**Hand-over: servo motor for belt lifts**

The customer runs parcel sorting halls and repairs its own lifts. It needs a synchronous servo motor with a holding brake and an absolute encoder, 5,000 a year.

**Duty.** 16 Nm continuously at standstill, 10.5 Nm at 3,000 rpm and 50 Nm for starts. The existing drive has a 600 V link and gives 12 A continuously, 40 A at peak. The belt pulls with 1,500 N across the middle of the shaft end, and up to 120 N acts along the shaft. Speed averages 1,000 rpm. They want 20,000 hours between bearing changes.

**Holding.** The load hangs on the belt. With power off, the motor must hold 20 Nm without rocking. It must release on 24 V within 10%. After a power cut it must know the shaft's angle within the turn at once, in steps no coarser than 0.001 degree; the lift's controller keeps the count of turns.

**Place.** Halls at 0 to 40 °C, dusty, with splashes at cleaning: IP64. There is no cooling air or water.

**Fit.**
- Flange to fit an IEC 60072 FF165 mount: spigot 130 j6, 3.5 mm high, four 11 mm holes on a 165 mm circle.
- Smooth shaft end 32 k6 x 58 mm with an M12 centre thread.
- Existing cables: M23 size 1 for power and brake, RJ45 with 24 V for signals. Power cables arrive from the front on some lifts and from the rear on others.
- The motor goes in and out, shaft first, through a hatch 160 mm wide and 220 mm high. There is 300 mm free behind the flange.
- One fitter carries it: 21 kg at most.

**Repair.** Their fitters want to change the encoder and electronics with the belt still on. Bigger repairs go to their workshop.

**Price.** They will pay about €1,100, which leaves us a works cost near €500.

# The design

**What the belt and the hatch demand**

The belt pull acts 29 mm in front of the flange. With bearing centres 21.5 and 200.5 mm behind it, the front bearing carries 1,500 x 229.5 / 179 = 1.92 kN and the rear one 0.42 kN. Peak torque is 50 Nm. The hatch leaves 160 mm of width, so every millimetre outside the active iron counts.

**The stack is the outer wall**

A finned aluminium tube round the stator would protect the sheets and spread heat. Around a stack 154.2 mm wide, even a 4 mm wall gives 162 mm, which doesn't pass the hatch. Shrinking the stack would cost back iron. I leave the tube out: the stack stands bare between castings under 0.4 mm of resin and paint, and the motor is 155 mm wide. That also saves a large part, which the €500 aim welcomes.

Four M6 tie screws clamp the rear shield and stack to an intermediate ring. At 8 kN each and a friction of 0.1, they hold 4 x 8,000 x 0.1 x 0.076 = 243 Nm against the 50 Nm peak. At each end of the stack one dowel stands in a round hole and the other in a radial slot, so the castings can grow when hot without binding.

**Getting 16 Nm from 12 A without a fan**

The bore is 86 mm and the stack 80 mm long. At 16 Nm the shear in the gap is 16 / (2π x 0.043² x 0.08) = 17 kPa. Each phase has 132 turns of two 1.06 mm wires and takes 10.1 A, or 5.7 A/mm². A 60 mm stack with this winding would need 13.5 A, more than the drive gives.

The 620 g of copper in a phase makes about 0.38 ohm, so the winding loses 3 x 10.1² x 0.38 = 116 W cold. I estimate 125 °C in the winding at 10.5 Nm and 3,000 rpm in 40 °C air, inside class F's 155 °C. Standstill at 16 Nm loses about 160 W in the hot copper, and the temperatures there have yet to be worked out.

Eight poles over 36 slots give 72 cogging steps a turn, 5 degrees apart. Each pole has four magnets in a row, each turned 1.25 degrees from the last, which spreads them evenly over one step. A glass bandage holds them and is skimmed to run 0.6 mm clear of the bore. Magnets 19.9 mm long on a 20 mm pitch let a row fit the shortest pack.

**A shaft set by its standard end**

At the front bearing the belt bends the 35 mm journal with 1,500 x 50.5 mm = 76 Nm, or 18 MPa. Peak torque adds 8 MPa of shear in the 32 mm end. Tripled for the notch of the press fits, the bending is 54 MPa. C45 endures about 250 MPa in rotating bending, so it is ample.

The front bearing is a located 6207, clamped between a housing shoulder and a retainer. The rear one is a 6205 that floats against a wave spring. With a rating of 25.5 kN, the front bearing lasts (25.5 / 1.92)³ = 2,340 million turns, or 39,000 hours at 1,000 rpm.

**Holding a hanging load without rocking**

A spring-set brake with a lined disc on a splined hub would hold, but the spline has play. I choose a permanent-magnet brake: a flat steel spring, riveted to the hub and screwed to the armature, carries the torque without play.

The magnet's pull is estimated at 2.6 kN hot. Less 325 N of spring, at a mean radius of 38.5 mm and a friction of 0.25, that gives 2,275 x 0.0385 x 0.25 = 22 Nm. The coil's 910 turns at 0.9 A cancel the magnet.

The brake could sit at the rear, where it would be easier to reach. Its coil gives off 24 x 0.9 = 22 W, though, and there it would heat the encoder. It goes behind the front bearing, where the torque runs straight into the flange casting. Four M5 screws draw retainer, bearing ring, housing and brake pole together with 10 kN.

**An encoder that fitters can change**

An encoder built onto the motor shaft would be shorter, but changing it means working on the rotor. I buy a 20-bit unit with its own bearings and drive it through an Oldham coupling. The coupling's plastic disc grips the dogs with 0.08 mm of interference, so a new disc has no backlash. Whether the grip outlasts creep and wear in the heat is to be tested.

The electronics need cooler surroundings than the shield. A 4 mm PPS ring under the cover passes about 0.2 W/K, and should keep the cover near 80 °C with the shield at 100 °C.

**Castings, sheets and turned parts at 5,000 a year**

The housings, retainer and cover are die-cast in A380. At this volume that suits the cost aim better than machining from solid, and it asks for draft, even walls near 4 mm and 0.5 mm of stock on machined faces. In the front housing, the flange face, spigot and bearing seat are turned in one chucking. Iron castings would bring roughly 2.8 kg up to 7.5 kg and the motor past 23 kg.

Stator and rotor sheets are stamped from 0.5 mm electrical steel, 160 of each, and bonded by their varnish. One progressive die cuts the rotor's 78 mm sheet out of the stator's 86 mm slug. Separate dies would need another 160 squares of at least 78 mm, some 3.7 kg of steel a motor.

The brake's pole, yoke and armature are turned from S235, with hardened and ground friction faces.

**Leads that don't tie the ends together**

The brake's leads pass through a 7 mm channel in the stack. They end in a socket on the ring, and the brake's plug finds it as the front end goes on. The power connector turns from -135 to +195 degrees, for cables from front or rear. The signal socket faces sideways: to the rear it would end at 267 mm and leave 33 mm of the 300, where its plug and the cable's bend need about 50 mm. Its axis is 48.5 mm lower, so the power connector swings over it. The winding sensor's leads are double-insulated up to the board.

**Building and repairing it**

The wound stack is clamped between ring and shield. The rotor is banded, fitted with hub and armature, and balanced. The front end is pressed on by the bearing's inner ring, and a shrunk sleeve secures it. The rotor then slides in on a mandrel, and eight M6 screws close the motor. Connector, encoder, barrier and cover follow.

In service, four screws free the cover with its board, and three more the encoder. The belt stays on. The instructions have the fitters let the motor cool and prop the load before they begin. A new encoder must be set to the rotor's poles again, and the prop stays until that setting has been tried. The brake is a workshop job: sleeve and front bearing have to come off.

**Check against the brief**

- **Torque and heat:** 16, 10.5 and 50 Nm to be tested. Standstill current is 10.1 A against 12 A. The peak is estimated at 37 A against 40 A.
- **Belt and axial load:** met, with 54 MPa at the journal's notch against 250 MPa, and a bearing clamped both ways. The 120 N and the wave spring's 150 N make 0.14 of its radial load, too little to shorten its life.
- **Bearing life:** fatigue life met at 39,000 hours against 20,000. Grease life to be tested, since the inner rings may reach 100 to 115 °C.
- **Holding 20 Nm without rocking:** missed. 22 Nm is calculated, but a friction of 0.22 would leave 19 Nm and let the load sink: magnet and pole faces must grow, and their size and the coil's power have to be worked out. The torque is then to be tested, and the dry faces must be run in first. The torque path has no sliding fit, but the spring's twist under load is to be tested too.
- **Release at 24 V within 10%:** to be tested. With the smallest gap and the highest voltage, I expect the brake to stay open only down to about -5 °C, so this motor isn't for cold stores.
- **Angle:** resolution met, 360 / 2²⁰ = 0.00034 degree against 0.001, absolute within a turn.
- **IP64:** to be tested. Only the front bearing's own seals close the shaft exit. If they leak, a lip seal must go between sleeve and retainer.
- **Ambient 40 °C:** to be tested. At 3,000 rpm the shield may reach 108 °C, and the encoder is rated to 115 °C. A shield that hot burns hands, and without cooling air it stays so: a hot-surface sign beside the power connector warns of it, and fitters must let it cool.
- **Flange, shaft end and connectors:** met, with a spigot 130 x 3.5 mm, four 11 mm holes on 165 mm, a shaft end 32 x 58 mm with M12, M23 size 1 and RJ45 with 24 V.
- **Hatch:** met, 155 x 197 mm against 160 x 220 mm.
- **Length behind the flange:** met by the motor itself, 261 of 300 mm. The signal plug and its cable's bend reach 22 + 50 = 72 mm sideways from the axis, within the motor's half width of 77.5 mm. A power connector facing the rear would end at 249 mm, and its plug alone takes about 50 mm. For cables from the rear it is therefore turned sideways too, away from the signal socket and the sign. Its plug then reaches 8 + 43 + 50 = 101 mm from the axis, 24 mm past the motor's side, and the cable's bend comes on top. How much room the lifts leave there has to be asked of the customer before release.
- **Mass:** met, 18.6 kg against 21 kg.
- **Encoder and board change with the belt on:** access met, as the cover comes back 14 mm to clear the encoder and has 39 mm. Spare encoders come with their coupling hub bonded on, and setting them to the poles in the hall is to be tested. Set wrongly, the motor can drop the load as the brake opens, so the instructions call for a prop to hold it meanwhile.
- **Works cost:** not costed. Parts, tooling and labour must be priced against the €500 first. Die castings, stamped sheets, the bare stack and the missing lip seal serve it.

**A load that could sink**

The model that follows still has the weaker brake, and that holds up its release.

design.py (build123d, millimetres) builds the pieces and their assembly, and ends with product, the parts list, where each made piece names the folder of its shop programs. Its other words: bodies: what moves as one, the first standing still; joins: how the copies of a body hold; joints: a tree, each at 0 in the pose drawn; holds_by: the pair that keeps a setting, or hand, or load; stops: copies that meet at the end of a range; springs: their two ends; cables: drawn only; order: each copy with the way it comes from, and how far; show: about six seconds of the product at work; bends: pressed aside as the other moves; in_place: wound, tied or threaded where it sits; yearly: how many are made in a year; spec: the ratings, loads, sizes and flows of such a product; drives: what moves each axis; tools: tool points with their payload. Part 1 of 3:

FILE: design.py
"""Synchronous servo motor, 16 Nm, with holding brake and absolute encoder.

Pieces of the motor have their axis along z, x across and y up. Sizes that end in _AT are stations behind the flange face."""
import functools
import math

from build123d import *


# ---- Stations
HALF = 77.5  # half the width, and the height of the axis
RING_AT, STACK_AT, SHIELD_AT, BARRIER_AT = 75, 103, 183, 226
COVER_AT, END_AT = 230, 261
STOCK, CAST_FILLET = 0.5, 1  # on cast faces that are machined, and at the roots of ribs and bosses

# ---- Flange: IEC 60072 FF165, form IM B5
SPIGOT_D, SPIGOT_H = 130, 3.5
BOLT_CIRCLE, BOLT_HOLE, BOLT_SINK = 165, 11, 14
FLANGE_FLAT, FLANGE_ARCH, FLANGE_CORNERS = 20, 150, 194
FLANGE_T = 9.5
BOLT_SEAT = 1  # sunk seat for the washer behind each bolt hole
RECESS_D, RECESS_FLOOR_D, RECESS_AT = 118, 116, 9
FACE_SCREW, FACE_SCREW_SEAT, FACE_SCREW_BORE, FACE_SCREW_SINK = (71, 28), 10, 11, 11.4

# ---- Body
RIB, RIB_EDGE, RIB_ROOT = 50.5, 4, 7  # half the width of an arm of the cross, and its radii
FRONT_RIB, CROWN, CROWN_DROP, GROOVE_R = 49.5, 28, 2, 10.8
FRONT_TAPER = 0.7
GROOVE_END_AT = 88
PANEL_HALF, PANEL_DEPTH, PANEL_FROM_AT, PANEL_TO_AT = 28, 0.9, 11.5, 89
ROOM_HALF, ROOM_RIB, ROOM_R, ROOM_FILLET = 72.5, 45.8, 67, 2.6  # inside of the castings
WALL, GROOVE_WALL = 4, 3.2  # the second at the front housing's joint face, where the draft leaves it thinnest
REGISTER_D, REGISTER_H, REGISTER_LEAD, RING_BORE = 135, 5, 0.8, 129
LAND_W, CORNER_LAND_W = 6, 10  # the register is bored in the eight screw bosses and the four corner walls
LIFT_X, LIFT_AT, LIFT_PAD, LIFT_TOP, LIFT_WALL = 36.5, 93, 19, 78.3, 8.5
LIFT_SEAL = (10.8, 0.75)  # counterbore for an O-ring 8 x 1
TIE, TIE_SEAT_AT, TIE_WASHER_T = (65, 40), 218, 1
RELIEF = [(71.5, 35.5), (71, 44.5)]  # cored holes that thin the ring's corners
DOWEL_X, DOWEL_D, DOWEL_L, DOWEL_HOLE = 71.5, 4, 12, 4.05
DOWEL_TRAVEL = 0.6  # at each end of the stack one dowel stands in a hole and the other in a radial slot, which takes up scatter and the castings' growth when hot
LEAD_WAY, LEAD_WAY_D = (-37, 63), 7  # channel for the brake leads
SHIELD_ROWS = [(0, 77.5, 50.5), (14, 76.7, 50.3), (29, 74.7, 50), (43, 71.8, 49.7)]  # z, half, rib
SHIELD_EDGE, COLLAR_D, COLLAR_H = 2, 14, 3
PAD_HALF, PAD_TOP, PAD_END_AT = 39.5, 78, 222
FIELD_X, FIELD_AT, FIELD_W, FIELD_L, FIELD_DEPTH, FIELD_CORNER = 21, 202, 24, 26, 0.3, 3  # sunk field beside the connector, for the hot-surface sign
SIGN_T, SIGN_PLAY = 0.2, 0.5
SEAM = 0.3  # the bevel at both ends of the stack

# ---- Retainer and bearings
RETAINER_D, RETAINER_BORE, RETAINER_AT, RETAINER_CIRCLE, RETAINER_SINK = 98, 62, 3, 84, 10.8
RETAINER_BAND = 69
# At 2.5 Nm each, the retainer's screws draw retainer, outer ring, the housing's shoulder and the brake's pole together with 10 kN.
RETAINER_GAP, SHOULDER_BORE = 0.2, 64  # the gap lets the nose bear on a ring of any width in tolerance
RETAINER_T = RECESS_AT - RETAINER_AT - RETAINER_GAP
RETAINER_CORD, RETAINER_GROOVE = 1.5, 2.1  # O-rings outside and inside the screws
FLANGE_SEAL, NOSE_SEAL = (92, 1.05), (65, 1.15)  # bore of the O-ring and depth of its groove
FRONT_BEARING, FRONT_BEARING_AT = (35, 72, 17), 13  # 6207
REAR_BEARING, REAR_BEARING_AT = (25, 52, 15), 193  # 6205
SPRING_ROOM, LIP_T, LIP_BORE = 3, 3, 42
SLEEVE_D, SLEEVE_BORE, SLEEVE_AT = 42, 34.97, 1

# ---- Shaft: end to DIN 748, 32 k6 x 58, with a DIN 332 M12 centre hole
END_D, END_L, END_CHAMFER = 32.01, 58, 2
CENTRE_MOUTH, CENTRE_D = 17.5, 13
CENTRE_DEPTH, CENTRE_THREAD, CENTRE_DRILL = 9.5, 28, 37
FRONT_JOURNAL, HUB_SEAT, SHAFT_COLLAR, CORE_SEAT, REAR_SHOULDER, REAR_JOURNAL = 35.01, 36.07, 44, 40.05, 31, 25.01  # hub and core sit on knurls
STUB_D, STUB_FLAT, STUB_AT, STUB_L = 7.98, 3.5, 208.5, 6.5

# ---- Stator
SHEET = 0.5  # stator and rotor are of electrical steel, bought with its insulating bonding varnish on
# Each pack is stacked by height, and baked between gauge blocks to 80 within 0.15: the count of sheets follows the coil, and is drawn at its mean
SHEETS = round((SHIELD_AT - STACK_AT) / SHEET)
SKIN = 0.4  # resin over the edges of the sheets, which seals the stack and takes the paint
SLOTS, POLES, COIL_SPAN = 36, 8, 4
STATOR_BORE, SLOT_MOUTH, SLOT_FROM, SLOT_TO, TOOTH, SLOT_CORNER = 86, 2.2, 44.4, 63.5, 4.3, 1
LINER_T, LINER_CUFF, WEDGE_T = 0.25, 2.5, 0.8
LAYERS = [(45.3, 53.6), (54.4, 62.5)]  # radii of the two coil sides in a slot
HEAD_STRAIGHT, HEAD_SLANT, HEAD_NOSE, JUMPER = 2.5, 12, 4, 3
JUMPER_R, JUMPER_SLEEVE = [60, 54.5, 49], 0.4  # phases U, V, W
LEAD_TAP, STAR_TAP = 25, 155  # degrees at which each phase begins and ends
PAPER_T, PAPER_BAND_R = 0.25, 53.7  # phase paper in the heads
SENSOR_W, SENSOR_T, SENSOR_L = 5, 3, 15

# ---- Rotor
CORE_D, CORE_BORE, WINDOW_CORNER = 78, 40, 1.5
WINDOW_SIDE = [(24.5, 14.5), (33, 15.5), (36.3, 6)]  # radius and angle from the pole's middle, where the least flux runs
ROD_CIRCLE, ROD_WAY = 61, 4.3
MAGNET_T, MAGNET_ANGLE, MAGNETS_A_ROW, STAGGER = 3, 38, 4, 1.25
MAGNET_PLAY = 0.1  # along each magnet, so that a row goes in between the end plates of the shortest pack; the glue fills it
BANDAGE_T = 0.4  # with the glue under the magnets; once cured it is skimmed between centres, to run 0.6 clear of the bore
PLATE_T, RIM_H, RIM_D, RIM_BORE = 4, 4, 82, 75

# ---- Brake
# Shut, the magnet pulls with 2.8 kN cold and 2.6 kN at 100 C against the spring's 325 N. Hot, that holds 22 Nm at a friction of 0.25 but only 19 at 0.22, short of the 20 needed: magnet and pole faces must grow.
# At 24 V within 10%, cold or hot, the coil's 820 ampere-turns release it. The three friction faces are hard, ground and left dry.
BRAKE_D, BRAKE_AT, POLE_AT = 99, 33, 67
AIR_GAP = 0.4  # 0.3 in the built motor, where the wave spring takes up the front bearing's play
POLE_FLANGE, POLE_D, POLE_BORE, POLE_SPIGOT_BORE, POLE_NOSE = 7, 67, 52, 58, 2.5
BRAKE_MAGNET_T, CENTRING_D, YOKE_FLOOR, YOKE_BORE = 1.5, 72, 4.5, 89
COIL_L, YOKE_SINK = 20, 9.4
COIL_ARM, COIL_ARM_PLAY = 6, 0.2  # the square arm of the coil's former, which carries the plug
BRAKE_SOCKET_L, BRAKE_PLUG_L, PLUG_NOSE_D, PLUG_NOSE_L, PLUG_STUB_D, PLUG_STUB_L = 10, 4, 6, 4.5, 5, 3
ARMATURE_T, LEAF_T, LEAF_D, LEAF_BORE = 6.5, 0.8, 88, 64
ARMATURE_BORE = 45.3  # the spring centres it; 0.2 of play is left when the hub has swelled on its seat and is hot
RIVET_CIRCLE, RIVET_HOLE, RIVET_LAND, RIVET_ROOM = 76, 4.1, 3.2, 8
HUB_D, HUB_BORE, HUB_FLANGE, HUB_LAND = 45, 36, 5, 62
LEAF_SET = 0.2  # the rivets draw the spring so far back, which holds the released armature on the hub's land with 130 N

# ---- Encoder, coupling and cover
PILOT_D, PILOT_H, ENCODER_D, ENCODER_L, ENCODER_CIRCLE, ENCODER_EAR = 76, 2, 50, 16, 60, 3
COUPLING_BORE, COUPLING_D, COUPLING_L, TONGUE_W, TONGUE_H, DISC_T, DISC_PLAY = 8, 20, 7, 4, 4, 6.5, 0.6
DISC_SLOT, DISC_BORE = TONGUE_W - 0.08, 13  # the unfilled disc springs over the hard-anodised dogs, so that the encoder follows without backlash
DOG_LEAD, DOG_LEAD_ANGLE = 0.4, 30  # on dogs and slots: they find each other from 4 degrees off
COVER_D, COVER_WALL, COVER_FLANGE_D, COVER_FLANGE_T, COVER_CIRCLE = 83, 2.5, 90, 4, 99
SEAL_GROOVE = (79.8, 85.2, 1.5)  # for an O-ring 80 x 2
COVER_EAR, BARRIER_BORE, BARRIER_PLAY = 11, 72, 0.5
HOOD_HALF, HOOD_TOP, SOCKET_AT, SOCKET_WAY_L = 15, 45, 245, 10
SOCKET_D, SOCKET_H, SOCKET_REACH, SIGNAL_CAP_GRIP, SIGNAL_CAP_L = 20, 12.5, 22, 8, 9.5  # the angled head, whose mouth looks to the side
BOARD_AT, BOARD_D, BOARD_T, BOARD_FLAT, BOARD_CIRCLE = 250, 70, 1.6, 32, 60
SENSOR_WAY, SENSOR_WAY_D, SENSOR_WAY_L = (0, -34.5), 4, 10
EARTH, EARTH_AT, LUG_T, LOCK_T = (34, 61), 207, 0.8, 0.5
HEADERS = {"J1": (15.5, 25, -32, 6), "J2": (29.5, -4, -98, 7), "J3": (-14, -26, 152, 2)}  # x, y on the board, turn, pins
HEADER_H, HEADER_PLUG_H = 4.2, 7.3

# ---- Power connector: M23 x 1, size 1, on a 28 flange
PLUG_X, PLUG_AT, PLUG_FLANGE, PLUG_PITCH, PLUG_HOLE, PLUG_HOLE_L = -8, 206, 28, 22.6, 19, 13
BASE_H, BASE_SEAT, NECK_D, BARREL_D, BARREL_H = 13, 4.5, 24.5, 26, 28
BARREL_FRONT, BARREL_BACK, NOSE_L = 22, 13, 21
CAP_D, CAP_RIB_D, CAP_L, CAP_RIBS, CAP_RING = 25.6, 27, 23.5, 30, (10, 18)
PIN_CIRCLE, PIN_BACK, LEAD_D = 11.5, 20, 2.2
INSERT_D, INSERT_BACK, INSERT_FACE, EARTH_LEAD, INSERT_KEY = 20.6, 7, 9, 1.5, 2  # the earth pin stands further out, so that it mates first

# ---- Worked out
RING_L, STACK_L, SHIELD_L, COVER_L = STACK_AT - RING_AT, SHIELD_AT - STACK_AT, BARRIER_AT - SHIELD_AT, END_AT - COVER_AT
BARRIER_T = COVER_AT - BARRIER_AT
ARMATURE_AT = POLE_AT + AIR_GAP
LEAF_AT = ARMATURE_AT + ARMATURE_T
HUB_AT = FRONT_BEARING_AT + FRONT_BEARING[2]
HUB_END_AT = LEAF_AT + LEAF_T + LEAF_SET + HUB_FLANGE
YOKE_AT = BRAKE_AT + POLE_FLANGE + BRAKE_MAGNET_T
LIP_AT = REAR_BEARING_AT + REAR_BEARING[2] + SPRING_ROOM
REAR_SEAT, SHIELD_NOSE = REAR_BEARING[1] + 0.02, REAR_BEARING_AT - 0.5 - SHIELD_AT
ENCODER_AT = BARRIER_AT + PILOT_H
DISC_AT = STUB_AT + COUPLING_L + DISC_PLAY
ENCODER_HUB_AT = DISC_AT + DISC_T + DISC_PLAY + COUPLING_L
HEAD_L = HEAD_STRAIGHT + HEAD_SLANT + HEAD_NOSE
DOG_LEAD_L = DOG_LEAD / math.tan(math.radians(DOG_LEAD_ANGLE))
COIL_AT, COIL_ARM_AT = YOKE_AT + YOKE_FLOOR, RING_AT - BRAKE_SOCKET_L - BRAKE_PLUG_L - COIL_ARM
MAGNET_PITCH = STACK_L / MAGNETS_A_ROW
MAGNET_L = MAGNET_PITCH - MAGNET_PLAY
SLOT_PITCH = 360 / SLOTS
UP = (Align.CENTER, Align.CENTER, Align.MIN)
DOWN = (Align.CENTER, Align.CENTER, Align.MAX)


def polar(r, degrees):
    return r * math.cos(math.radians(degrees)), r * math.sin(math.radians(degrees))


def around(diameter, count, start=0):
    return [polar(diameter / 2, start + 360 * k / count) for k in range(count)]


def quartered(points):
    """The points, and their copies at each quarter turn."""
    return [q for turn in (1, 1j, -1, -1j) for q in (((complex(*p) * turn).real, (complex(*p) * turn).imag) for p in points)]


def mirrored(points):
    """The points, and their images in both axes."""
    return [(sx * x, sy * y) for x, y in points for sx, sy in ((1, 1), (-1, 1), (-1, -1), (1, -1))]


def at(points, z=0):
    return [(x, y, z) for x, y in points]


BOLTS = around(BOLT_CIRCLE, 4, 45)
FACE_SCREWS = quartered([FACE_SCREW, FACE_SCREW[::-1]])
TIES, RELIEFS = mirrored([TIE]), mirrored(RELIEF)
DOWELS = [(DOWEL_X, 0), (-DOWEL_X, 0)]
DOWEL_SLOT = [(end * DOWEL_TRAVEL / 2 - DOWEL_X, 0) for end in (-1, 1)]  # the centres of its ends
RETAINER_SCREWS, YOKE_SCREWS = around(RETAINER_CIRCLE, 4), around(RETAINER_CIRCLE, 4, 22.5)
RING_DOWEL, BRAKE_DOWEL = DOWELS[0], polar(RETAINER_CIRCLE / 2, 45)  # they clock the front housing on the ring, and the brake in the housing
SPRING_SCREWS, HUB_RIVETS = around(RIVET_CIRCLE, 4), around(RIVET_CIRCLE, 4, 45)
ROD_HOLES, ROD_THREADS = around(ROD_CIRCLE, 2), around(ROD_CIRCLE, 2, 90)
ENCODER_SCREWS, BOARD_SCREWS, COVER_SCREWS = around(ENCODER_CIRCLE, 3, 90), around(BOARD_CIRCLE, 3, 30), around(COVER_CIRCLE, 4, 45)
PLUG_SCREWS = quartered([(PLUG_PITCH / 2, PLUG_PITCH / 2)])
WINDOW = [polar(r, -a) for r, a in WINDOW_SIDE] + [polar(r, a) for r, a in WINDOW_SIDE[::-1]]
PINS, PIN_SEATS = around(PIN_CIRCLE, 6), [EARTH_LEAD, 0, 0, 0, 0, 0]
COIL_EXIT, COIL_REACH = math.degrees(math.atan2(LEAD_WAY[1], LEAD_WAY[0])), math.hypot(*LEAD_WAY)  # the coil's arm: where it leaves the yoke, and how far from the axis it reaches
LANDS = [*[(math.degrees(math.atan2(y, x)), LAND_W) for x, y in FACE_SCREWS], *[(a, CORNER_LAND_W) for a in range(45, 360, 90)]]

# Tapped holes: thread, tap drill, depth of thread, depth of drill
FACE_TAP, TIE_TAP = (6, 5, 17, 20.5), (6, 5, 17, 23)
LIFT_TAP, COVER_TAP, EARTH_TAP = (8, 6.8, 12, 14), (4, 3.3, 9.5, 11.5), (4, 3.3, 8.5, 10.5)
ENCODER_TAP, PLUG_TAP, BOARD_TAP = (3, 2.5, 6, 7.5), (3, 2.5, 6.5, 8), (3, 2.5, 5.4, 6.8)
DOWEL_SEAT = (DOWEL_D - 0.02, DOWEL_D - 0.2, DOWEL_L / 2 + 0.5, DOWEL_L / 2 + 1.5)  # reamed, not tapped
DOWEL_WAY = (DOWEL_D + 0.1, DOWEL_L / 2 + 1)  # drilled, where a register centres the piece


# ---------------------------------------------------------------- sketches and cutters

def profile(*points):
    """A half section of (diameter, z) points, to revolve about z; a third number rounds that corner."""
    with BuildSketch(Plane.XZ) as half:
        with BuildLine():
            Polyline(*[(d / 2, z) for d, z, *_ in points], close=True)
        make_face()
        for d, z, radius in [p for p in points if len(p) == 3]:
            fillet(half.vertices().sort_by_distance((d / 2, z, 0))[0], radius)
    return half.sketch


def ring_profile(bore, outside, z0, z1, inner=0.0, outer=0.0):
    """The half section of a ring, with its bore and its rim chamfered at both ends."""
    rim = [(outside - 2 * outer, z0), (outside, z0 + outer), (outside, z1 - outer), (outside - 2 * outer, z1)] if outer else [(outside, z0), (outside, z1)]
    hole = [(bore + 2 * inner, z1), (bore, z1 - inner), (bore, z0 + inner), (bore + 2 * inner, z0)] if inner else [(bore, z1), (bore, z0)]
    return profile(*rim, *hole)


def cutter(*points):
    """A round tool or core pin through (diameter, z) points, closed on the axis."""
    ends = [(0, z) for d, z in (points[-1], points[0]) if d]
    with BuildPart() as tool:
        revolve(profile(*points, *ends), Axis.Z)
    return tool.part


def seal_groove(bore, depth, z):
    """The half section of a groove for one of the retainer's O-rings, in a face at z."""
    return ring_profile(bore + RETAINER_CORD - RETAINER_GROOVE, bore + RETAINER_CORD + RETAINER_GROOVE, z - depth, z)


def tapped(thread, drill, depth, drill_depth):
    """A blind tapped hole that goes down from z = 0 and ends in the drill's point."""
    point = drill / 2 * math.tan(math.radians(20))
    return cutter((thread, 1), (thread, -depth), (drill, -depth), (drill, -drill_depth), (0, -drill_depth - point))


def cross(half, rib, edge, root, z=0, drop=0.0):
    """The cross-shaped section of the body; with drop, its arms fall off beside the crown."""
    arm = [(half - drop, -rib), (half, -CROWN), (half, CROWN), (half - drop, rib)] if drop else [(half, -rib), (half, rib)]
    with BuildSketch(Plane.XY.offset(z)) as section:
        Polygon(*quartered([*arm, (rib, rib)]), align=None)
        fillet([v for v in section.vertices() if abs(abs(v.X) - abs(v.Y)) < 0.01], root)
        fillet([v for v in section.vertices() if abs(max(abs(v.X), abs(v.Y)) - half + drop) < 0.01 and abs(min(abs(v.X), abs(v.Y)) - rib) < 0.01], edge)
    return section.sketch


def grooved_cross(inset, z):
    """The section of the front housing, with a round groove behind each bolt hole."""
    half, rib, groove, bolt = HALF - inset, FRONT_RIB - inset, GROOVE_R + inset, BOLTS[0][0]
    lip = bolt + math.sqrt(groove ** 2 - (bolt - rib) ** 2)
    floor = bolt - groove / math.sqrt(2)
    path = quartered([(rib, lip), (rib, half - CROWN_DROP), (CROWN, half), (-CROWN, half), (-rib, half - CROWN_DROP), (-rib, lip), (-floor, floor)])
    with BuildSketch(Plane.XY.offset(z)) as section:
        with BuildLine():
            for k in range(0, len(path), 7):
                Polyline(*path[k:k + 6])
                ThreePointArc(path[k + 5], path[k + 6], path[(k + 7) % len(path)])
        make_face()
    return section.sketch


def flange_outline(z):
    """A square with arched sides and cut corners."""
    with BuildSketch(Plane.XY.offset(z)) as outline:
        Circle(FLANGE_CORNERS / 2)
        for turn in range(0, 360, 90):
            with BuildSketch(mode=Mode.PRIVATE) as side:
                with Locations((HALF - FLANGE_ARCH, 0)):
                    RectangleRounded(2 * FLANGE_ARCH + 0.001, 2 * (FLANGE_ARCH + FLANGE_FLAT), FLANGE_ARCH)
            add(side.sketch_local, rotation=turn, mode=Mode.INTERSECT)
    return outline.sketch


def room(z0, z1, taper, bosses, rib=ROOM_RIB, radius=ROOM_R, blocks=(), lands=()):
    """The core of a casting, open at z0: a cross and a circle, less lands (angle, width) that reach in to the circle, bosses (places, diameter) and blocks in the corners of the side arms."""
    with BuildSketch(Plane.XY.offset(z0)) as outline:
        for turn in (0, 90):
            RectangleRounded(2 * ROOM_HALF, 2 * rib, 4, rotation=turn)
        for angle, width in lands:
            Rectangle(2 * HALF, width, angle, align=(Align.MIN, Align.CENTER), mode=Mode.SUBTRACT)
        Circle(radius)
        for places, diameter in bosses:
            with Locations(*places):
                Circle(diameter / 2, mode=Mode.SUBTRACT)
        for x, y in blocks:
            with Locations((x + math.copysign(7, x), y + math.copysign(7, y))):
                RectangleRounded(29, 29, 7, mode=Mode.SUBTRACT)
        for amount in (-ROOM_FILLET, 2 * ROOM_FILLET, -ROOM_FILLET):
            offset(amount=amount)
    with BuildPart() as core:
        extrude(outline.sketch, z1 - z0, taper=taper)
        fillet(core.faces().sort_by(Axis.Z)[0 if z1 < z0 else -1].edges(), 0.8)
    return core.part


def panel_cutter(z0, z1, half0, half1, flare):
    """The shallow panel of the +x side between two stations, where the side stands at half0 and half1."""
    with BuildPart() as panel:
        for z, half, wider in ((z0, half0, max(-flare, 0)), (z1, half1, max(flare, 0))):
            with BuildSketch(Plane.XY.offset(z)):
                floor, high = half - PANEL_DEPTH, PANEL_HALF - 0.7 + wider
                Polygon((floor, -high), (floor + 3, -high - 2), (floor + 3, high + 2), (floor, high), align=None)
        loft(ruled=True)
    return panel.part


def star(across):
    """A hexalobular socket, ISO 10664."""
    with BuildSketch() as socket:
        Circle(across / 2)
        with PolarLocations(0.52 * across, 6):
            Circle(0.17 * across, mode=Mode.SUBTRACT)
    return socket.sketch


def sector(r0, r1, degrees, z=0):
    """A piece of a ring, centred on +x."""
    with BuildSketch(Plane.XY.offset(z)) as piece:
        with BuildLine():
            inner, outer = [[polar(r, k * degrees / 2) for k in (-1, 0, 1)] for r in (r0, r1)]
            ThreePointArc(*inner)
            ThreePointArc(*outer)
            Line(inner[0], outer[0])
            Line(inner[2], outer[2])
        make_face()
    return piece.sketch


# ---------------------------------------------------------------- housings

def gusset(r0, z0, r1, z1):
    """A drafted rib along +x whose round crest falls from z0 at radius r0 to z1 at r1."""
    with BuildPart() as rib:
        with BuildSketch(Plane.YZ.offset(r0)) as section:
            Polygon((-2.4, z1 - 1), (2.4, z1 - 1), (1.6, z0), (-1.6, z0), align=None)
            fillet(section.vertices().sort_by(Axis.Y)[-2:], 1.4)
        fall = Vector(r1 - r0, 0, z1 - z0)
        extrude(amount=fall.length, dir=fall)
        split(bisect_by=Plane.XY.offset(z1), keep=Keep.TOP)
    return rib.part


def front_hub():
    """Spigot, floor of the recess and bearing hub."""
    floor, seat, top = RECESS_AT + WALL, FRONT_BEARING[1], BRAKE_AT + STOCK
    with BuildPart() as hub:
        revolve(profile((0, -SPIGOT_H - STOCK), (SPIGOT_D + 0.8, -SPIGOT_H - STOCK), (SPIGOT_D + 1.2, -STOCK, 0.6), (SPIGOT_D + 4, -STOCK), (SPIGOT_D + 4, 0), (RECESS_D + 10, WALL),
                        (RECESS_D + 7.5, WALL, 0.8), (RECESS_D + 6, floor, 2), (seat + 10.5, floor, 2), (seat + 9, top), (0, top)), Axis.Z)
        # Screw bosses and ribs
        with Locations(*at(RETAINER_SCREWS)):
            add(cutter((12, floor - 1), (10.5, top)))
        with Locations((*BRAKE_DOWEL, 0)):
            add(cutter((9.5, floor - 1), (8, top)))
        fillet([edge for edge in hub.edges(Select.NEW) if edge.center().Z < top - 1], CAST_FILLET)
        with PolarLocations(0, 8, 22.5):
            add(gusset(seat / 2, top, RECESS_D / 2, floor - 1))
        fillet(hub.edges(Select.NEW), CAST_FILLET)
    return hub.part


@functools.cache
def front_housing_casting():
    """Parted behind the flange."""
    back, seat = RING_AT + STOCK, FRONT_BEARING[1]
    with BuildPart() as casting:
        extrude(flange_outline(FLANGE_T), -FLANGE_T - STOCK, taper=1.2)
        loft([grooved_cross(0, FLANGE_T), grooved_cross(FRONT_TAPER, back)], ruled=True)
        with PolarLocations(0, 2):
            add(panel_cutter(PANEL_FROM_AT, back + 0.1, HALF, HALF - FRONT_TAPER, FRONT_TAPER), mode=Mode.SUBTRACT)
        bosses = [(FACE_SCREWS, 12), (BOLTS, 2 * (GROOVE_R + FRONT_TAPER + GROOVE_WALL))]
        add(room(back, WALL, 1.2, bosses, lands=LANDS), mode=Mode.SUBTRACT)
        with Locations((*RING_DOWEL, 0)):
            add(cutter((8.4, WALL - 1), (7.1, back)))
        add(front_hub())
        add(cutter((RECESS_D, -SPIGOT_H - STOCK), (RECESS_FLOOR_D + 0.8, RECESS_AT, 1), (RETAINER_D + 1, RECESS_AT), (RETAINER_D, RECESS_AT - STOCK),
                   (seat - 0.5, RECESS_AT - STOCK), (seat - 1.6, HUB_AT - STOCK, 0.6), (SHOULDER_BORE - 0.8, HUB_AT - STOCK), (SHOULDER_BORE - 1.2, (HUB_AT + BRAKE_AT) / 2),
                   (SHOULDER_BORE - 0.8, BRAKE_AT + STOCK)), mode=Mode.SUBTRACT)
        with Locations(*at(BOLTS)):
            add(cutter((BOLT_HOLE - 0.5, -STOCK), (BOLT_HOLE - 1.3, FLANGE_T - BOLT_SEAT), (2 * GROOVE_R - 0.8, FLANGE_T - BOLT_SEAT, 0.6), (2 * GROOVE_R - 0.4, FLANGE_T)), mode=Mode.SUBTRACT)
        with Locations(*at(FACE_SCREWS)):
            add(cutter((FACE_SCREW_BORE - 0.6, -STOCK), (FACE_SCREW_BORE - 1.4, FACE_SCREW_SEAT - STOCK), (6, FACE_SCREW_SEAT - STOCK), (4.8, back / 2), (6, back)), mode=Mode.SUBTRACT)
        with Locations(*at(RETAINER_SCREWS)):
            add(cutter((4.4, RECESS_AT - STOCK), (4.2, FLANGE_T), (5.2, BRAKE_AT + STOCK)), mode=Mode.SUBTRACT)
        with Locations((*BRAKE_DOWEL, 0)):
            add(cutter((2.6, RECESS_AT + WALL + 2), (3.5, BRAKE_AT + STOCK)), mode=Mode.SUBTRACT)
    return casting.part


def make_front_housing():
    seat, far = FRONT_BEARING[1], FLANGE_CORNERS + 10
    with BuildPart() as housing:
        add(front_housing_casting())
        # Flange face and spigot
        revolve(profile((0, -6), (0, -SPIGOT_H), (SPIGOT_D - 1.2, -SPIGOT_H), (SPIGOT_D, 0.6 - SPIGOT_H), (SPIGOT_D, 0), (far, 0), (far, -6)), Axis.Z, mode=Mode.SUBTRACT)
        # Bearing seat with its shoulder, and the faces for retainer and brake
        add(cutter((RETAINER_D + 2, RECESS_AT - 2), (RETAINER_D + 2, RECESS_AT), (seat + 1, RECESS_AT), (seat, RECESS_AT + 0.5), (seat, HUB_AT), (SHOULDER_BORE, HUB_AT),
                   (SHOULDER_BORE, BRAKE_AT - 0.4), (SHOULDER_BORE + 0.8, BRAKE_AT), (BRAKE_D, BRAKE_AT), (BRAKE_D, BRAKE_AT + 2)), mode=Mode.SUBTRACT)
        # Rear face and register
        add(cutter((REGISTER_D, RING_AT - REGISTER_H - 0.5), (REGISTER_D, RING_AT - 0.4), (REGISTER_D + 0.8, RING_AT), (far, RING_AT), (far, RING_AT + 2)), mode=Mode.SUBTRACT)
        with Locations(*at(BOLTS)):
            add(cutter((BOLT_SINK, 0), (BOLT_HOLE, (BOLT_SINK - BOLT_HOLE) / 2), (BOLT_HOLE, FLANGE_T + 1)), mode=Mode.SUBTRACT)
        with Locations(*at(FACE_SCREWS)):
            add(cutter((FACE_SCREW_SINK, 0), (FACE_SCREW_BORE, (FACE_SCREW_SINK - FACE_SCREW_BORE) / 2), (FACE_SCREW_BORE, FACE_SCREW_SEAT), (6.6, FACE_SCREW_SEAT), (6.6, RING_AT)), mode=Mode.SUBTRACT)
        with Locations(*at(RETAINER_SCREWS, RECESS_AT)):
            Cylinder(5.5 / 2, BRAKE_AT - RECESS_AT, align=UP, mode=Mode.SUBTRACT)
        # Dowel holes
        with Locations((*BRAKE_DOWEL, BRAKE_AT)):
            add(tapped(*DOWEL_SEAT), mode=Mode.SUBTRACT)
        with Locations((*RING_DOWEL, RING_AT)):
            Hole(DOWEL_WAY[0] / 2, DOWEL_WAY[1])
    return housing.part


@functools.cache
def retainer_casting():
    """z = 0 is the cast front face."""
    back, nose, seat = RETAINER_T + STOCK, FRONT_BEARING_AT - RETAINER_AT + STOCK, FRONT_BEARING[1]
    with BuildPart() as casting:
        revolve(profile((RETAINER_BORE + 1, 0), (RETAINER_D - 1.8, 0), (RETAINER_D - 0.4, 0.7), (RETAINER_D, back), (seat + 1.2, back, 0.6), (seat + 0.8, nose),
                        (RETAINER_BORE - 0.7, nose), (RETAINER_BORE - 1.2, back), (RETAINER_BORE - 0.7, 1)), Axis.Z)
    return casting.part


def make_bearing_retainer():
    back, nose, spigot = RETAINER_T, FRONT_BEARING_AT - RETAINER_AT, FRONT_BEARING[1] - 0.05
    with BuildPart() as retainer:
        add(retainer_casting())
        revolve(profile((RETAINER_D + 2, back), (spigot, back), (spigot, nose - 0.5), (spigot - 1, nose), (0, nose), (0, nose + 2), (RETAINER_D + 2, nose + 2)), Axis.Z, mode=Mode.SUBTRACT)
        # Turned band and lead-in round the bore
        add(cutter((RETAINER_BAND, -1), (RETAINER_BAND, 0.3), (RETAINER_BORE + 2.4, 0.3), (RETAINER_BORE, 1.5), (RETAINER_BORE, nose)), mode=Mode.SUBTRACT)
        with Locations(Plane.XY.rotated((180, 0, 0))), Locations(*RETAINER_SCREWS):
            CounterSinkHole(5.5 / 2, RETAINER_SINK / 2, counter_sink_angle=90)
        for seal, face in ((FLANGE_SEAL, back), (NOSE_SEAL, nose)):
            revolve(seal_groove(*seal, face), Axis.Z, mode=Mode.SUBTRACT)
    return retainer.part


@functools.cache
def ring_casting():
    """z = 0 is the finished front face; parted at the back."""
    back, front_half, lift = RING_L + STOCK, HALF - 0.45, LIFT_AT - RING_AT
    with BuildPart() as casting:
        loft([cross(front_half, FRONT_RIB, 1, RIB_ROOT + 1, -STOCK, CROWN_DROP), cross(HALF, RIB, RIB_EDGE, RIB_ROOT, back, 0.05)], ruled=True)
        with Locations(*at(BOLTS)):
            add(cutter((2 * GROOVE_R + 0.8, -1), (2 * GROOVE_R, GROOVE_END_AT - RING_AT - 1), (2 * GROOVE_R - 2, GROOVE_END_AT - RING_AT)), mode=Mode.SUBTRACT)
        with PolarLocations(0, 2):
            add(panel_cutter(-1, PANEL_TO_AT - RING_AT, front_half, HALF - 0.2, -0.4), mode=Mode.SUBTRACT)
        # Lifting boss
        with BuildSketch(Plane.XY.offset(back)):
            with Locations((LIFT_X, LIFT_TOP + 0.65 - 4)):
                RectangleRounded(LIFT_PAD, 8, 1)
        extrude(amount=lift - LIFT_PAD / 2 - back, taper=1)
        # Web, spigot, bosses and cored holes
        bosses = [(FACE_SCREWS, 10.5), (DOWELS, 9), ([(LIFT_X, LIFT_TOP - LIFT_WALL + 16)], 32)]
        add(room(back, WALL, 1.8, bosses, ROOM_RIB, ROOM_R + 1.5, [(x + math.copysign(2, x), y + math.copysign(2, y)) for x, y in TIES]), mode=Mode.SUBTRACT)
        add(cutter((REGISTER_D + 0.8, -REGISTER_H - STOCK), (REGISTER_D + 1.2, -STOCK, 0.6), (REGISTER_D + 3, -STOCK), (REGISTER_D + 3, 0)))
        add(cutter((RING_BORE - 0.6, -REGISTER_H - STOCK), (RING_BORE - 1.2, 0), (RING_BORE - 0.6, WALL + 1)), mode=Mode.SUBTRACT)
        with Locations((*LEAD_WAY, 0)):
            add(cutter((LEAD_WAY_D + 0.3, -STOCK), (LEAD_WAY_D, 1), (LEAD_WAY_D + 0.3, WALL)), mode=Mode.SUBTRACT)
        with Locations(*at(FACE_SCREWS + TIES + RELIEFS)):
            add(cutter((4.5, -STOCK), (3.8, RING_L / 2), (4.5, back)), mode=Mode.SUBTRACT)
    return casting.part


def make_intermediate_ring():
    spigot, far = REGISTER_D - 0.04, FLANGE_CORNERS
    with BuildPart() as ring:
        add(ring_casting())
        revolve(profile((0, -REGISTER_H - 2), (0, -REGISTER_H), (spigot - 2 * REGISTER_LEAD, -REGISTER_H), (spigot, REGISTER_LEAD - REGISTER_H), (spigot, 0), (far, 0), (far, -REGISTER_H - 2)), Axis.Z, mode=Mode.SUBTRACT)
        add(cutter((RING_BORE, -REGISTER_H), (RING_BORE, WALL + 1)), mode=Mode.SUBTRACT)
        split(bisect_by=Plane.XY.offset(RING_L), keep=Keep.BOTTOM)
        with Locations(*[Location(p, (180, 0, 0)) for p in at(FACE_SCREWS)]):
            add(tapped(*FACE_TAP), mode=Mode.SUBTRACT)
        with Locations(*at(TIES, RING_L)):
            add(tapped(*TIE_TAP), mode=Mode.SUBTRACT)
        with Locations(*[Location(p) for p in at(DOWELS, RING_L)], Location((*RING_DOWEL, 0), (180, 0, 0))):
            add(tapped(*DOWEL_SEAT), mode=Mode.SUBTRACT)
        with Locations(Location((LIFT_X, LIFT_TOP, LIFT_AT - RING_AT), (-90, 0, 0))):
            Box(LIFT_PAD + 4, LIFT_PAD + 4, 2, align=UP, mode=Mode.SUBTRACT)
            add(tapped(*LIFT_TAP), mode=Mode.SUBTRACT)
            Cylinder(LIFT_SEAL[0] / 2, LIFT_SEAL[1], align=DOWN, mode=Mode.SUBTRACT)
    return ring.part


def rear_hub():
    """The bearing hub on its floor, with ribs and the bosses for cover and encoder."""
    floor, seat = SHIELD_L - WALL, REAR_SEAT
    with BuildPart() as hub:
        add(cutter((seat + 9, SHIELD_NOSE - STOCK), (seat + 11, floor, 2), (2 * ROOM_R - 10, floor), (2 * ROOM_R - 10, floor + 2)))
        with Locations(*at(COVER_SCREWS)):
            add(cutter((9.5, floor + 1), (8.5, SHIELD_L - COVER_TAP[3] - 2.5)))
        fillet(hub.edges(Select.NEW), CAST_FILLET)
        with PolarLocations(0, 6):
            add(gusset(seat / 2, 18 - floor, ROOM_R - 8, -1 - floor), rotation=(180, 0, 0))
        fillet(hub.edges(Select.NEW), CAST_FILLET)
        with Locations(*at(ENCODER_SCREWS)):
            add(cutter((8, floor + 1), (7, floor - 4)))
    return hub.part


@functools.cache
def shield_casting():
    """z = 0 is the finished front face; parted in front."""
    floor, seat, nose, lip = SHIELD_L - WALL, REAR_SEAT, SHIELD_NOSE, LIP_AT - SHIELD_AT
    rows, tie_seat = [(-STOCK, *SHIELD_ROWS[0][1:]), *SHIELD_ROWS[1:]], TIE_SEAT_AT - SHIELD_AT
    with BuildPart() as casting:
        loft([cross(half, rib, RIB_EDGE, RIB_ROOT, z) for z, half, rib in rows])
        fillet(casting.faces().sort_by(Axis.Z)[-1].edges(), SHIELD_EDGE)
        # Connector pad
        with BuildSketch(Plane.XY.offset(-STOCK)):
            with Locations((0, PAD_TOP + 0.8 - 8)):
                RectangleRounded(2 * PAD_HALF + 1, 16, 1.5)
        extrude(amount=PAD_END_AT - SHIELD_AT + STOCK, taper=0.8)
        with Locations(*at(TIES[:2])):
            add(cutter((COLLAR_D + 0.3, SHIELD_L - 3), (COLLAR_D, SHIELD_L + COLLAR_H)))
        # Seat of the cover, and the inside
        add(cutter((COVER_CIRCLE + 13, SHIELD_L - 1), (COVER_CIRCLE + 12, SHIELD_L + STOCK), (PILOT_D + 1.2, SHIELD_L + STOCK, 0.6), (PILOT_D + 0.8, SHIELD_L + PILOT_H + STOCK)))
        with BuildPart(mode=Mode.SUBTRACT):
            add(room(-STOCK, floor, 1.6, [(DOWELS, 9)], ROOM_RIB + 1.5, ROOM_R + 3, TIES))
            loft([cross(half - 3.2, rib + 3, RIB_EDGE, RIB_ROOT, z) for z, half, rib in [(-1, HALF + 1, RIB), *rows[1:]]], mode=Mode.INTERSECT)
        add(rear_hub())
        with Locations((*EARTH, 0)):
            add(cutter((10, floor + 1), (9, EARTH_AT - SHIELD_AT)))
        # Ribs that take the connector's screws
        for x in (PLUG_X - PLUG_PITCH / 2, PLUG_X + PLUG_PITCH / 2):
            with BuildSketch(Plane.XY.offset(floor + 1)):
                with Locations((x, PAD_TOP - 7)):
                    RectangleRounded(8, 8, 2)
            extrude(amount=PLUG_AT - SHIELD_AT - PLUG_PITCH / 2 - 5 - floor, taper=1.5)
        add(cutter((seat - 0.6, nose - STOCK), (seat - 1.6, lip - STOCK, 0.6), (LIP_BORE + 0.3, lip - STOCK), (LIP_BORE, lip + 1), (LIP_BORE + 0.3, lip + LIP_T),
                   (ENCODER_D - 1.8, lip + LIP_T, CAST_FILLET), (ENCODER_D - 0.8, SHIELD_L + PILOT_H + STOCK)), mode=Mode.SUBTRACT)
        with Locations(*at(TIES)):
            add(cutter((10.4, -STOCK), (8.8, tie_seat - 6), (5.4, tie_seat - 4.5), (5, tie_seat + STOCK), (9.6, tie_seat + STOCK), (10.4, SHIELD_L + COLLAR_H)), mode=Mode.SUBTRACT)
    return casting.part


def make_rear_shield():
    seat, nose, lip, top, pilot = REAR_SEAT, SHIELD_NOSE, LIP_AT - SHIELD_AT, SHIELD_L + PILOT_H, PILOT_D - 0.05
    with BuildPart() as shield:
        add(shield_casting())
        split(bisect_by=Plane.XY, keep=Keep.TOP)
        add(cutter((seat + 12, nose - 2), (seat + 12, nose), (seat + 1, nose), (seat, nose + 0.5), (seat, lip)), mode=Mode.SUBTRACT)
        # Pilots for cover and encoder, and the holes
        revolve(profile((COVER_CIRCLE + 15, SHIELD_L), (pilot, SHIELD_L), (pilot, top - 0.4), (pilot - 0.8, top), (ENCODER_D + 0.8, top), (ENCODER_D, top - 0.4), (ENCODER_D, top - 3),
                        (0, top - 3), (0, top + 2), (COVER_CIRCLE + 15, top + 2)), Axis.Z, mode=Mode.SUBTRACT)
        with Locations(*at(TIES)):
            add(cutter((6.6, -1), (6.6, TIE_SEAT_AT - SHIELD_AT), (11, TIE_SEAT_AT - SHIELD_AT), (11, top + COLLAR_H)), mode=Mode.SUBTRACT)
        with Locations(*at(COVER_SCREWS, SHIELD_L)):
            add(tapped(*COVER_TAP), mode=Mode.SUBTRACT)
        with Locations(*at(ENCODER_SCREWS, top)):
            add(tapped(*ENCODER_TAP), mode=Mode.SUBTRACT)
        with Locations((*SENSOR_WAY, top)):
            Hole(SENSOR_WAY_D / 2, SENSOR_WAY_L)
        with Locations(*[Location(p, (180, 0, 0)) for p in at(DOWELS)]):
            add(tapped(*DOWEL_SEAT), mode=Mode.SUBTRACT)
        with Locations(Location((*EARTH, EARTH_AT - SHIELD_AT), (180, 0, 0))):
            add(tapped(*EARTH_TAP), mode=Mode.SUBTRACT)
        with Locations(Location((PLUG_X, PAD_TOP, PLUG_AT - SHIELD_AT), (-90, 0, 0))):
            Box(4 * PAD_HALF, 2 * SHIELD_L, 2, align=UP, mode=Mode.SUBTRACT)
            Cylinder(PLUG_HOLE / 2, PLUG_HOLE_L, align=DOWN, mode=Mode.SUBTRACT)
            with Locations(*PLUG_SCREWS):
                add(tapped(*PLUG_TAP), mode=Mode.SUBTRACT)
        with BuildSketch(Plane((FIELD_X, PAD_TOP, FIELD_AT - SHIELD_AT), x_dir=(1, 0, 0), z_dir=(0, 1, 0))):
            RectangleRounded(FIELD_W, FIELD_L, FIELD_CORNER)
        extrude(amount=-FIELD_DEPTH, mode=Mode.SUBTRACT)
    return shield.part


def cover_flange(z):
    with BuildSketch(Plane.XY.offset(z)) as flange:
        Circle(COVER_FLANGE_D / 2)
        for turn in (45, 135):
            SlotCenterToCenter(COVER_CIRCLE, COVER_EAR, rotation=turn)
    return flange.sketch


def make_thermal_barrier():
    """Keeps the cover near 80 C when the shield is at 100. It sits on the shield's pilot and carries the cover's; parted at z = 0, the shield's face."""
    spigot, seat, top, step = PILOT_D - BARRIER_PLAY, PILOT_D + BARRIER_PLAY, BARRIER_T + PILOT_H, PILOT_H + 0.2
    inner, outer, depth = SEAL_GROOVE
    with BuildPart() as barrier:
        extrude(cover_flange(0), BARRIER_T, taper=1)
        add(cutter((spigot, BARRIER_T), (spigot, top - 0.4), (spigot - 0.8, top)))
        add(cutter((seat + 0.8, 0), (seat, 0.4), (seat, step, 0.3), (BARRIER_BORE, step), (BARRIER_BORE + 0.2, top)), mode=Mode.SUBTRACT)
        revolve(profile((inner, 0), (inner, depth, 0.4), (outer, depth, 0.4), (outer, 0)), Axis.Z, mode=Mode.SUBTRACT)
        with Locations(*at(COVER_SCREWS)):
            add(cutter((4.5, 0), (4.6, BARRIER_T)), mode=Mode.SUBTRACT)
    return barrier.part


def socket_core():
    with BuildPart() as core:
        with Locations(Location((0, HOOD_TOP, SOCKET_AT - COVER_AT), (-90, 0, 0))):
            add(cutter((16.6, -SOCKET_WAY_L - 2), (18, 2), (18, 40)))
    return core.part


@functools.cache
def cover_casting():
    """z = 0 is the finished joint face; parted there."""
    floor, hood_end, board = COVER_L - COVER_WALL, SOCKET_AT - COVER_AT + 14, BOARD_AT + BOARD_T - COVER_AT
    with BuildPart() as casting:
        add(cutter((COVER_D, 0), (COVER_D - 1.8, COVER_L)))
        fillet(casting.edges().sort_by(Axis.Z)[-1], 4)
        extrude(cover_flange(-STOCK), COVER_FLANGE_T + STOCK, taper=2)
        # Hood for the signal socket
        with BuildSketch(Plane.XY.offset(-STOCK)):
            with Locations((0, HOOD_TOP + 0.9 - 9)):
                RectangleRounded(2 * HOOD_HALF, 18, 3)
        extrude(amount=hood_end + STOCK, taper=1)
        with BuildPart(mode=Mode.SUBTRACT) as room:
            add(cutter((PILOT_D - 0.8, -STOCK), (PILOT_D - 3, floor)))
            fillet(room.edges().sort_by(Axis.Z)[-1], 2)
        with Locations(*at(BOARD_SCREWS)):
            add(cutter((7, board), (8, floor + 1)))
        add(socket_core(), mode=Mode.SUBTRACT)
    return casting.part


def make_encoder_cover():
    with BuildPart() as cover:
        add(cover_casting())
        add(cutter((2 * COVER_CIRCLE, -2), (2 * COVER_CIRCLE, 0), (PILOT_D + 0.8, 0), (PILOT_D, 0.4), (PILOT_D, PILOT_H + 1)), mode=Mode.SUBTRACT)
        revolve(ring_profile(*SEAL_GROOVE[:2], 0, SEAL_GROOVE[2]), Axis.Z, mode=Mode.SUBTRACT)
        with Locations(*at(COVER_SCREWS, COVER_FLANGE_T)):
            Hole(4.5 / 2, COVER_FLANGE_T + 1)
        with Locations(*[Location(p, (180, 0, 0)) for p in at(BOARD_SCREWS, BOARD_AT + BOARD_T - COVER_AT)]):
            add(tapped(*BOARD_TAP), mode=Mode.SUBTRACT)
        with Locations(Location((0, HOOD_TOP, SOCKET_AT - COVER_AT), (-90, 0, 0))):
            Box(3 * HOOD_HALF, 2 * COVER_L, 2, align=UP, mode=Mode.SUBTRACT)
            Cylinder(10, SOCKET_WAY_L, align=DOWN, mode=Mode.SUBTRACT)  # M20 x 1.5
    return cover.part


# ---------------------------------------------------------------- stator

def slot_half(radius, inset=0.0):
    """Half the width of a slot between parallel teeth."""
    lean = math.radians(SLOT_PITCH / 2)
    return radius * math.tan(lean) - (TOOTH / 2 + inset) / math.cos(lean)


def slot_body(inset=0.0):
    """The room for copper in the slot on +x."""
    side = [(SLOT_FROM, slot_half(SLOT_FROM, inset)), (SLOT_TO - inset, slot_half(SLOT_TO - inset, inset))]
    with BuildSketch() as slot:
        Polygon(*[(x, -y) for x, y in side], *side[::-1], align=None)
        fillet(slot.vertices().sort_by(Axis.X)[-2:], SLOT_CORNER - inset)
    return slot.sketch


def stack_outline():
    return cross(HALF - SKIN, RIB - SKIN, RIB_EDGE - SKIN, RIB_ROOT + SKIN)


def make_resin_skin():
    with BuildPart() as skin:
        extrude(cross(HALF, RIB, RIB_EDGE, RIB_ROOT), STACK_L)
        chamfer(skin.faces().filter_by(Axis.Z).edges(), SEAM)
        extrude(stack_outline(), STACK_L, mode=Mode.SUBTRACT)
    return skin.part

def make_stator_lamination():
    with BuildSketch() as slot:
        add(slot_body())
        with Locations((SLOT_FROM, 0)):
            Rectangle(4, SLOT_MOUTH)
    with BuildPart() as sheet:
        with BuildSketch():
            add(stack_outline())
            Circle(STATOR_BORE / 2, mode=Mode.SUBTRACT)
            with PolarLocations(0, SLOTS):
                add(slot.sketch, mode=Mode.SUBTRACT)
            for places, diameter in ((TIES, 6.6), (DOWELS[:1], DOWEL_HOLE), ([LEAD_WAY], LEAD_WAY_D)):
                with Locations(*places):
                    Circle(diameter / 2, mode=Mode.SUBTRACT)
            SlotCenterPoint(DOWELS[1], DOWEL_SLOT[1], DOWEL_HOLE, mode=Mode.SUBTRACT)
        extrude(amount=SHEET)
    return sheet.part


def make_slot_liner():
    with BuildPart() as liner:
        with BuildSketch(Plane.XY.offset(-LINER_CUFF)):
            add(slot_body())
            add(slot_body(LINER_T), mode=Mode.SUBTRACT)
        extrude(amount=STACK_L + 2 * LINER_CUFF)
    return liner.part


def slot_strip(r0, r1):
    """A strip across the lined slot."""
    side = [(r, slot_half(r, LINER_T)) for r in (r0, r1)]
    with BuildPart() as strip:
        with BuildSketch(Plane.XY.offset(-LINER_CUFF)):
            Polygon(*[(x, -y) for x, y in side], *side[::-1], align=None)
        extrude(amount=STACK_L + 2 * LINER_CUFF)
    return strip.part


def make_slot_wedge():
    return slot_strip(SLOT_FROM, SLOT_FROM + WEDGE_T)


def make_slot_separator():
    """Between the two coil sides in a slot."""
    return slot_strip(LAYERS[0][1], LAYERS[1][0])


def bundle(r0, r1, degrees, z, spread=0.43 * SLOT_PITCH):
    """The section of a coil in the winding head, or of the paper beside it."""
    r0 = max(r0, LAYERS[0][0] + 0.7)
    return Wire.make_polygon([(*polar(r, degrees + side * spread), z) for r, side in ((r0, -1), (r1, -1), (r1, 1), (r0, 1))])


@functools.cache
def lap_coil():
    """Eleven turns of two wires: from the upper layer of one slot to the lower layer of the fourth after it."""
    middle, slant = COIL_SPAN * SLOT_PITCH / 2, HEAD_STRAIGHT + HEAD_SLANT
    with BuildPart() as coil:
        for (r0, r1), slot in zip(LAYERS, (0, 2 * middle)):
            corners = [(r, side * slot_half(r, LINER_T + 0.02)) for r, side in ((r0, -1), (r1, -1), (r1, 1), (r0, 1))]
            straight = [Wire.make_polygon(at(corners, z)).rotate(Axis.Z, slot) for z in (-HEAD_STRAIGHT, STACK_L + HEAD_STRAIGHT)]
            head = [((slot + middle) / 2, HEAD_STRAIGHT + HEAD_SLANT / 2), (middle, slant)]
            add(Solid.make_loft([*[bundle(r0, r1, a, -z) for a, z in head[::-1]], *straight, *[bundle(r0, r1, a, STACK_L + z) for a, z in head]], ruled=True))
        r0, r1 = LAYERS[0][0], LAYERS[1][1]
        for end, way in ((0, -1), (STACK_L, 1)):
            nose = [(0, slant), (0, slant + HEAD_NOSE / 2), (HEAD_NOSE / 2, HEAD_L)]
            add(Solid.make_loft([bundle(r0 + inset, r1 - inset, middle, end + way * z) for inset, z in nose], ruled=True))
    return coil.part


def phase_of(slot):
    """The phase of the coil that begins in this slot."""
    return next(phase for phase in range(3) if (slot - 3 * phase) % 9 in (0, 1, 5))


def coil_turns(phase):
    return [k * SLOT_PITCH for k in range(SLOTS) if phase_of(k) == phase]


@functools.cache
def jumpers(phase):
    """The wires from coil to coil, laced into a ring on the rear head, with the phase's two ends."""
    radius, top = JUMPER_R[phase], STACK_L + HEAD_L
    with BuildPart() as ring:
        revolve(ring_profile(2 * radius - 3, 2 * radius + 3, top + 0.5, top + JUMPER), Axis.Z)
        with Locations(*[(*polar(radius, a + COIL_SPAN * SLOT_PITCH / 2), top - 1) for a in coil_turns(phase)]):
            Cylinder(1, 2, align=UP)
        with Locations(*[(*polar(radius, a), top + JUMPER) for a in (LEAD_TAP, STAR_TAP)]):
            Cylinder(1, JUMPER_SLEEVE, align=UP)
    return ring.part


def make_phase_winding(phase):
    """Twelve coils in series."""
    with BuildPart() as winding:
        with Locations(*[Rotation(0, 0, a) for a in coil_turns(phase)]):
            add(lap_coil())
        add(jumpers(phase))
    return winding.part


def make_jumper_sleeve(phase):
    radius, top, half = JUMPER_R[phase], STACK_L + HEAD_L, 1.5 + JUMPER_SLEEVE
    with BuildPart() as sleeve:
        revolve(ring_profile(2 * (radius - half), 2 * (radius + half), top + 0.5 - JUMPER_SLEEVE, top + JUMPER + JUMPER_SLEEVE), Axis.Z)
        add(jumpers(phase), mode=Mode.SUBTRACT)
    return sleeve.part


def make_phase_paper(way):
    """For the head on the side way of z = 0: a band between the two layers, and a leaf wherever coils of two phases lie side by side."""
    middle, slant, thin = COIL_SPAN * SLOT_PITCH / 2, HEAD_STRAIGHT + HEAD_SLANT, math.degrees(PAPER_T / 2 / PAPER_BAND_R)
    with BuildPart() as leaf:
        for (r0, r1), slot in zip(LAYERS, (0, 2 * middle)):
            head = [(slot, HEAD_STRAIGHT), ((slot + middle) / 2, HEAD_STRAIGHT + HEAD_SLANT / 2), (middle, slant)]
            add(Solid.make_loft([bundle(r0, r1, a, way * z, thin) for a, z in head], ruled=True))
        add(Solid.make_loft([bundle(LAYERS[0][0], LAYERS[1][1], middle, way * z, thin) for z in (slant, HEAD_L)], ruled=True))
    with BuildPart() as paper:
        revolve(ring_profile(2 * PAPER_BAND_R, 2 * (PAPER_BAND_R + PAPER_T), way * HEAD_STRAIGHT, way * slant), Axis.Z)
        with Locations(*[Rotation(0, 0, (k + 0.5) * SLOT_PITCH) for k in range(SLOTS) if phase_of(k) != phase_of(k + 1)]):
            add(leaf.part)
    return paper.part


def make_temperature_sensor():
    """Its reinforced insulation, and that of its leads, parts the 24 V circuit from the winding; its sleeve reaches past the jumpers."""
    with BuildPart() as sensor:
        Box(SENSOR_W, SENSOR_T, SENSOR_L, align=(Align.CENTER, Align.MAX, Align.MIN))
        fillet(sensor.edges().filter_by(Axis.Z), 1)
    return sensor.part


def make_star_point():
    with BuildPart() as splice:
        Box(7, 14, 4, align=UP)
        fillet(splice.edges().filter_by(Axis.Y), 1.5)
    return splice.part


def make_lead_sleeve():
    """Takes the brake's leads past the winding head and through the stack."""
    with BuildPart() as sleeve:
        revolve(ring_profile(LEAD_WAY_D - 1.8, LEAD_WAY_D - 0.1, RING_AT + WALL + 0.5, SHIELD_AT + 1), Axis.Z)
    return sleeve.part


def make_lead_grommet():
    """Keeps the six leads off the edge of the shield; they slide in it as the connector is turned."""
    with BuildPart() as grommet:
        add(cutter((PLUG_HOLE - 1, -4), (PLUG_HOLE + 0.4, -3.5), (PLUG_HOLE + 0.4, 0)))
        with Locations(*PINS):
            Hole(LEAD_D / 2)
    return grommet.part


def make_earth_lug():
    with BuildPart() as lug:
        with BuildSketch():
            Circle(4)
            Rectangle(8, 4, align=(Align.MIN, Align.CENTER))
            Circle(4.3 / 2, mode=Mode.SUBTRACT)
        extrude(amount=LUG_T)
        with Locations(Location((6, 0, 1.9), (0, 90, 0))):
            Cylinder(1.8, 5, align=UP)
    return lug.part


# ---------------------------------------------------------------- rotor

SHAFT_STEPS = [(END_D, -END_L), (FRONT_JOURNAL, 0), (HUB_SEAT, HUB_AT + 0.5), (SHAFT_COLLAR, HUB_END_AT), (CORE_SEAT, STACK_AT - PLATE_T),
               (REAR_SHOULDER, SHIELD_AT + PLATE_T + 1), (REAR_JOURNAL, REAR_BEARING_AT), (STUB_D, STUB_AT)]  # each diameter and where it starts
SHAFT_END, FLAT_AT = STUB_AT + STUB_L, STUB_AT + 1


def shaft_outline():
    """(diameter, z) along the shaft, with a lead-in on each step."""
    points = [(END_D - 2 * END_CHAMFER, -END_L), (END_D, END_CHAMFER - END_L)]
    for (before, _), (d, z) in zip(SHAFT_STEPS, SHAFT_STEPS[1:]):
        step_up = [(before, z), (d - 0.8, z), (d, z + 0.4)] if d - before > 2 else [(before, z), (d, z + 1.5)]
        points += step_up if d > before else [(before, z - 0.5), (before - 1, z), (d, z)]
    return points + [(STUB_D, SHAFT_END - 0.5), (STUB_D - 1, SHAFT_END)]


def make_shaft():
    with BuildPart() as shaft:
        add(cutter(*shaft_outline()))
        with Locations(Location((0, 0, -END_L), (180, 0, 0))):
            cone = (CENTRE_MOUTH - CENTRE_D) / 2 / math.tan(math.radians(30))
            add(cutter((CENTRE_MOUTH, 0), (CENTRE_D, -cone), (CENTRE_D, -CENTRE_DEPTH)), mode=Mode.SUBTRACT)
            add(tapped(12, 10.2, CENTRE_THREAD, CENTRE_DRILL), mode=Mode.SUBTRACT)
        add(cutter((2.54, SHAFT_END), (0, SHAFT_END - 2.2)), mode=Mode.SUBTRACT)  # centre
        # Flat for the coupling's set screw
        with Locations((0, STUB_FLAT, FLAT_AT)):
            Box(STUB_D, 2, STUB_L, align=(Align.CENTER, Align.MIN, Align.MIN), mode=Mode.SUBTRACT)
    return shaft.part


def make_shaft_sleeve():
    length = FRONT_BEARING_AT - SLEEVE_AT
    with BuildPart() as sleeve:
        revolve(profile((SLEEVE_BORE + 1.6, 0), (SLEEVE_D - 2, 0), (SLEEVE_D, 1.7), (SLEEVE_D, length - 0.3), (SLEEVE_D - 0.6, length), (SLEEVE_BORE + 1.6, length),
                        (SLEEVE_BORE, length - 0.8), (SLEEVE_BORE, 0.8)), Axis.Z)
    return sleeve.part


def rotor_window():
    with BuildSketch() as window:
        Polygon(*WINDOW, align=None)
        fillet(window.vertices(), WINDOW_CORNER)
    return window.sketch


def make_rotor_lamination():
    """A window under each pole keeps the inertia low; the rods pass between them."""
    with BuildPart() as sheet:
        with BuildSketch():
            Circle(CORE_D / 2)
            Circle(CORE_BORE / 2, mode=Mode.SUBTRACT)
            with PolarLocations(0, POLES, 180 / POLES):
                add(rotor_window(), mode=Mode.SUBTRACT)
            with Locations(*ROD_HOLES, *ROD_THREADS):
                Circle(ROD_WAY / 2, mode=Mode.SUBTRACT)
        extrude(amount=SHEET)
    return sheet.part


MAGNET_D = CORE_D + 2 * MAGNET_T
PLATE_OUTLINE = [(CORE_BORE + 1, 0), (MAGNET_D, 0), (MAGNET_D, 1), (RIM_D, 2.5), (RIM_D, PLATE_T + RIM_H), (RIM_BORE + 0.6, PLATE_T + RIM_H), (RIM_BORE, PLATE_T + RIM_H - 0.3), (RIM_BORE, PLATE_T),
                 (CORE_BORE + 1, PLATE_T), (CORE_BORE, PLATE_T - 0.5), (CORE_BORE, 0.5)]


def make_rotor_end_plate():
    """Its rim takes the end of the bandage outside, and holds the balancing putty inside."""
    with BuildPart() as plate:
        revolve(profile(*PLATE_OUTLINE), Axis.Z)
        with Locations(*at(ROD_HOLES, PLATE_T)):
            Hole(4.5 / 2)
        with Locations(*at(ROD_THREADS, PLATE_T)):
            Hole(4 / 2)  # M4
    return plate.part


def make_balancing_putty():
    """The banded rotor, with the brake's armature on, is balanced to G2.5 at 6000 rpm in both rims. Amount and place follow the measurement; 0.6 g corrects 22 g mm."""
    with BuildPart() as putty:
        extrude(sector(RIM_BORE / 2 - 3, RIM_BORE / 2, 45, PLATE_T), RIM_H - 0.5, dir=(0, 0, 1))
    return putty.part
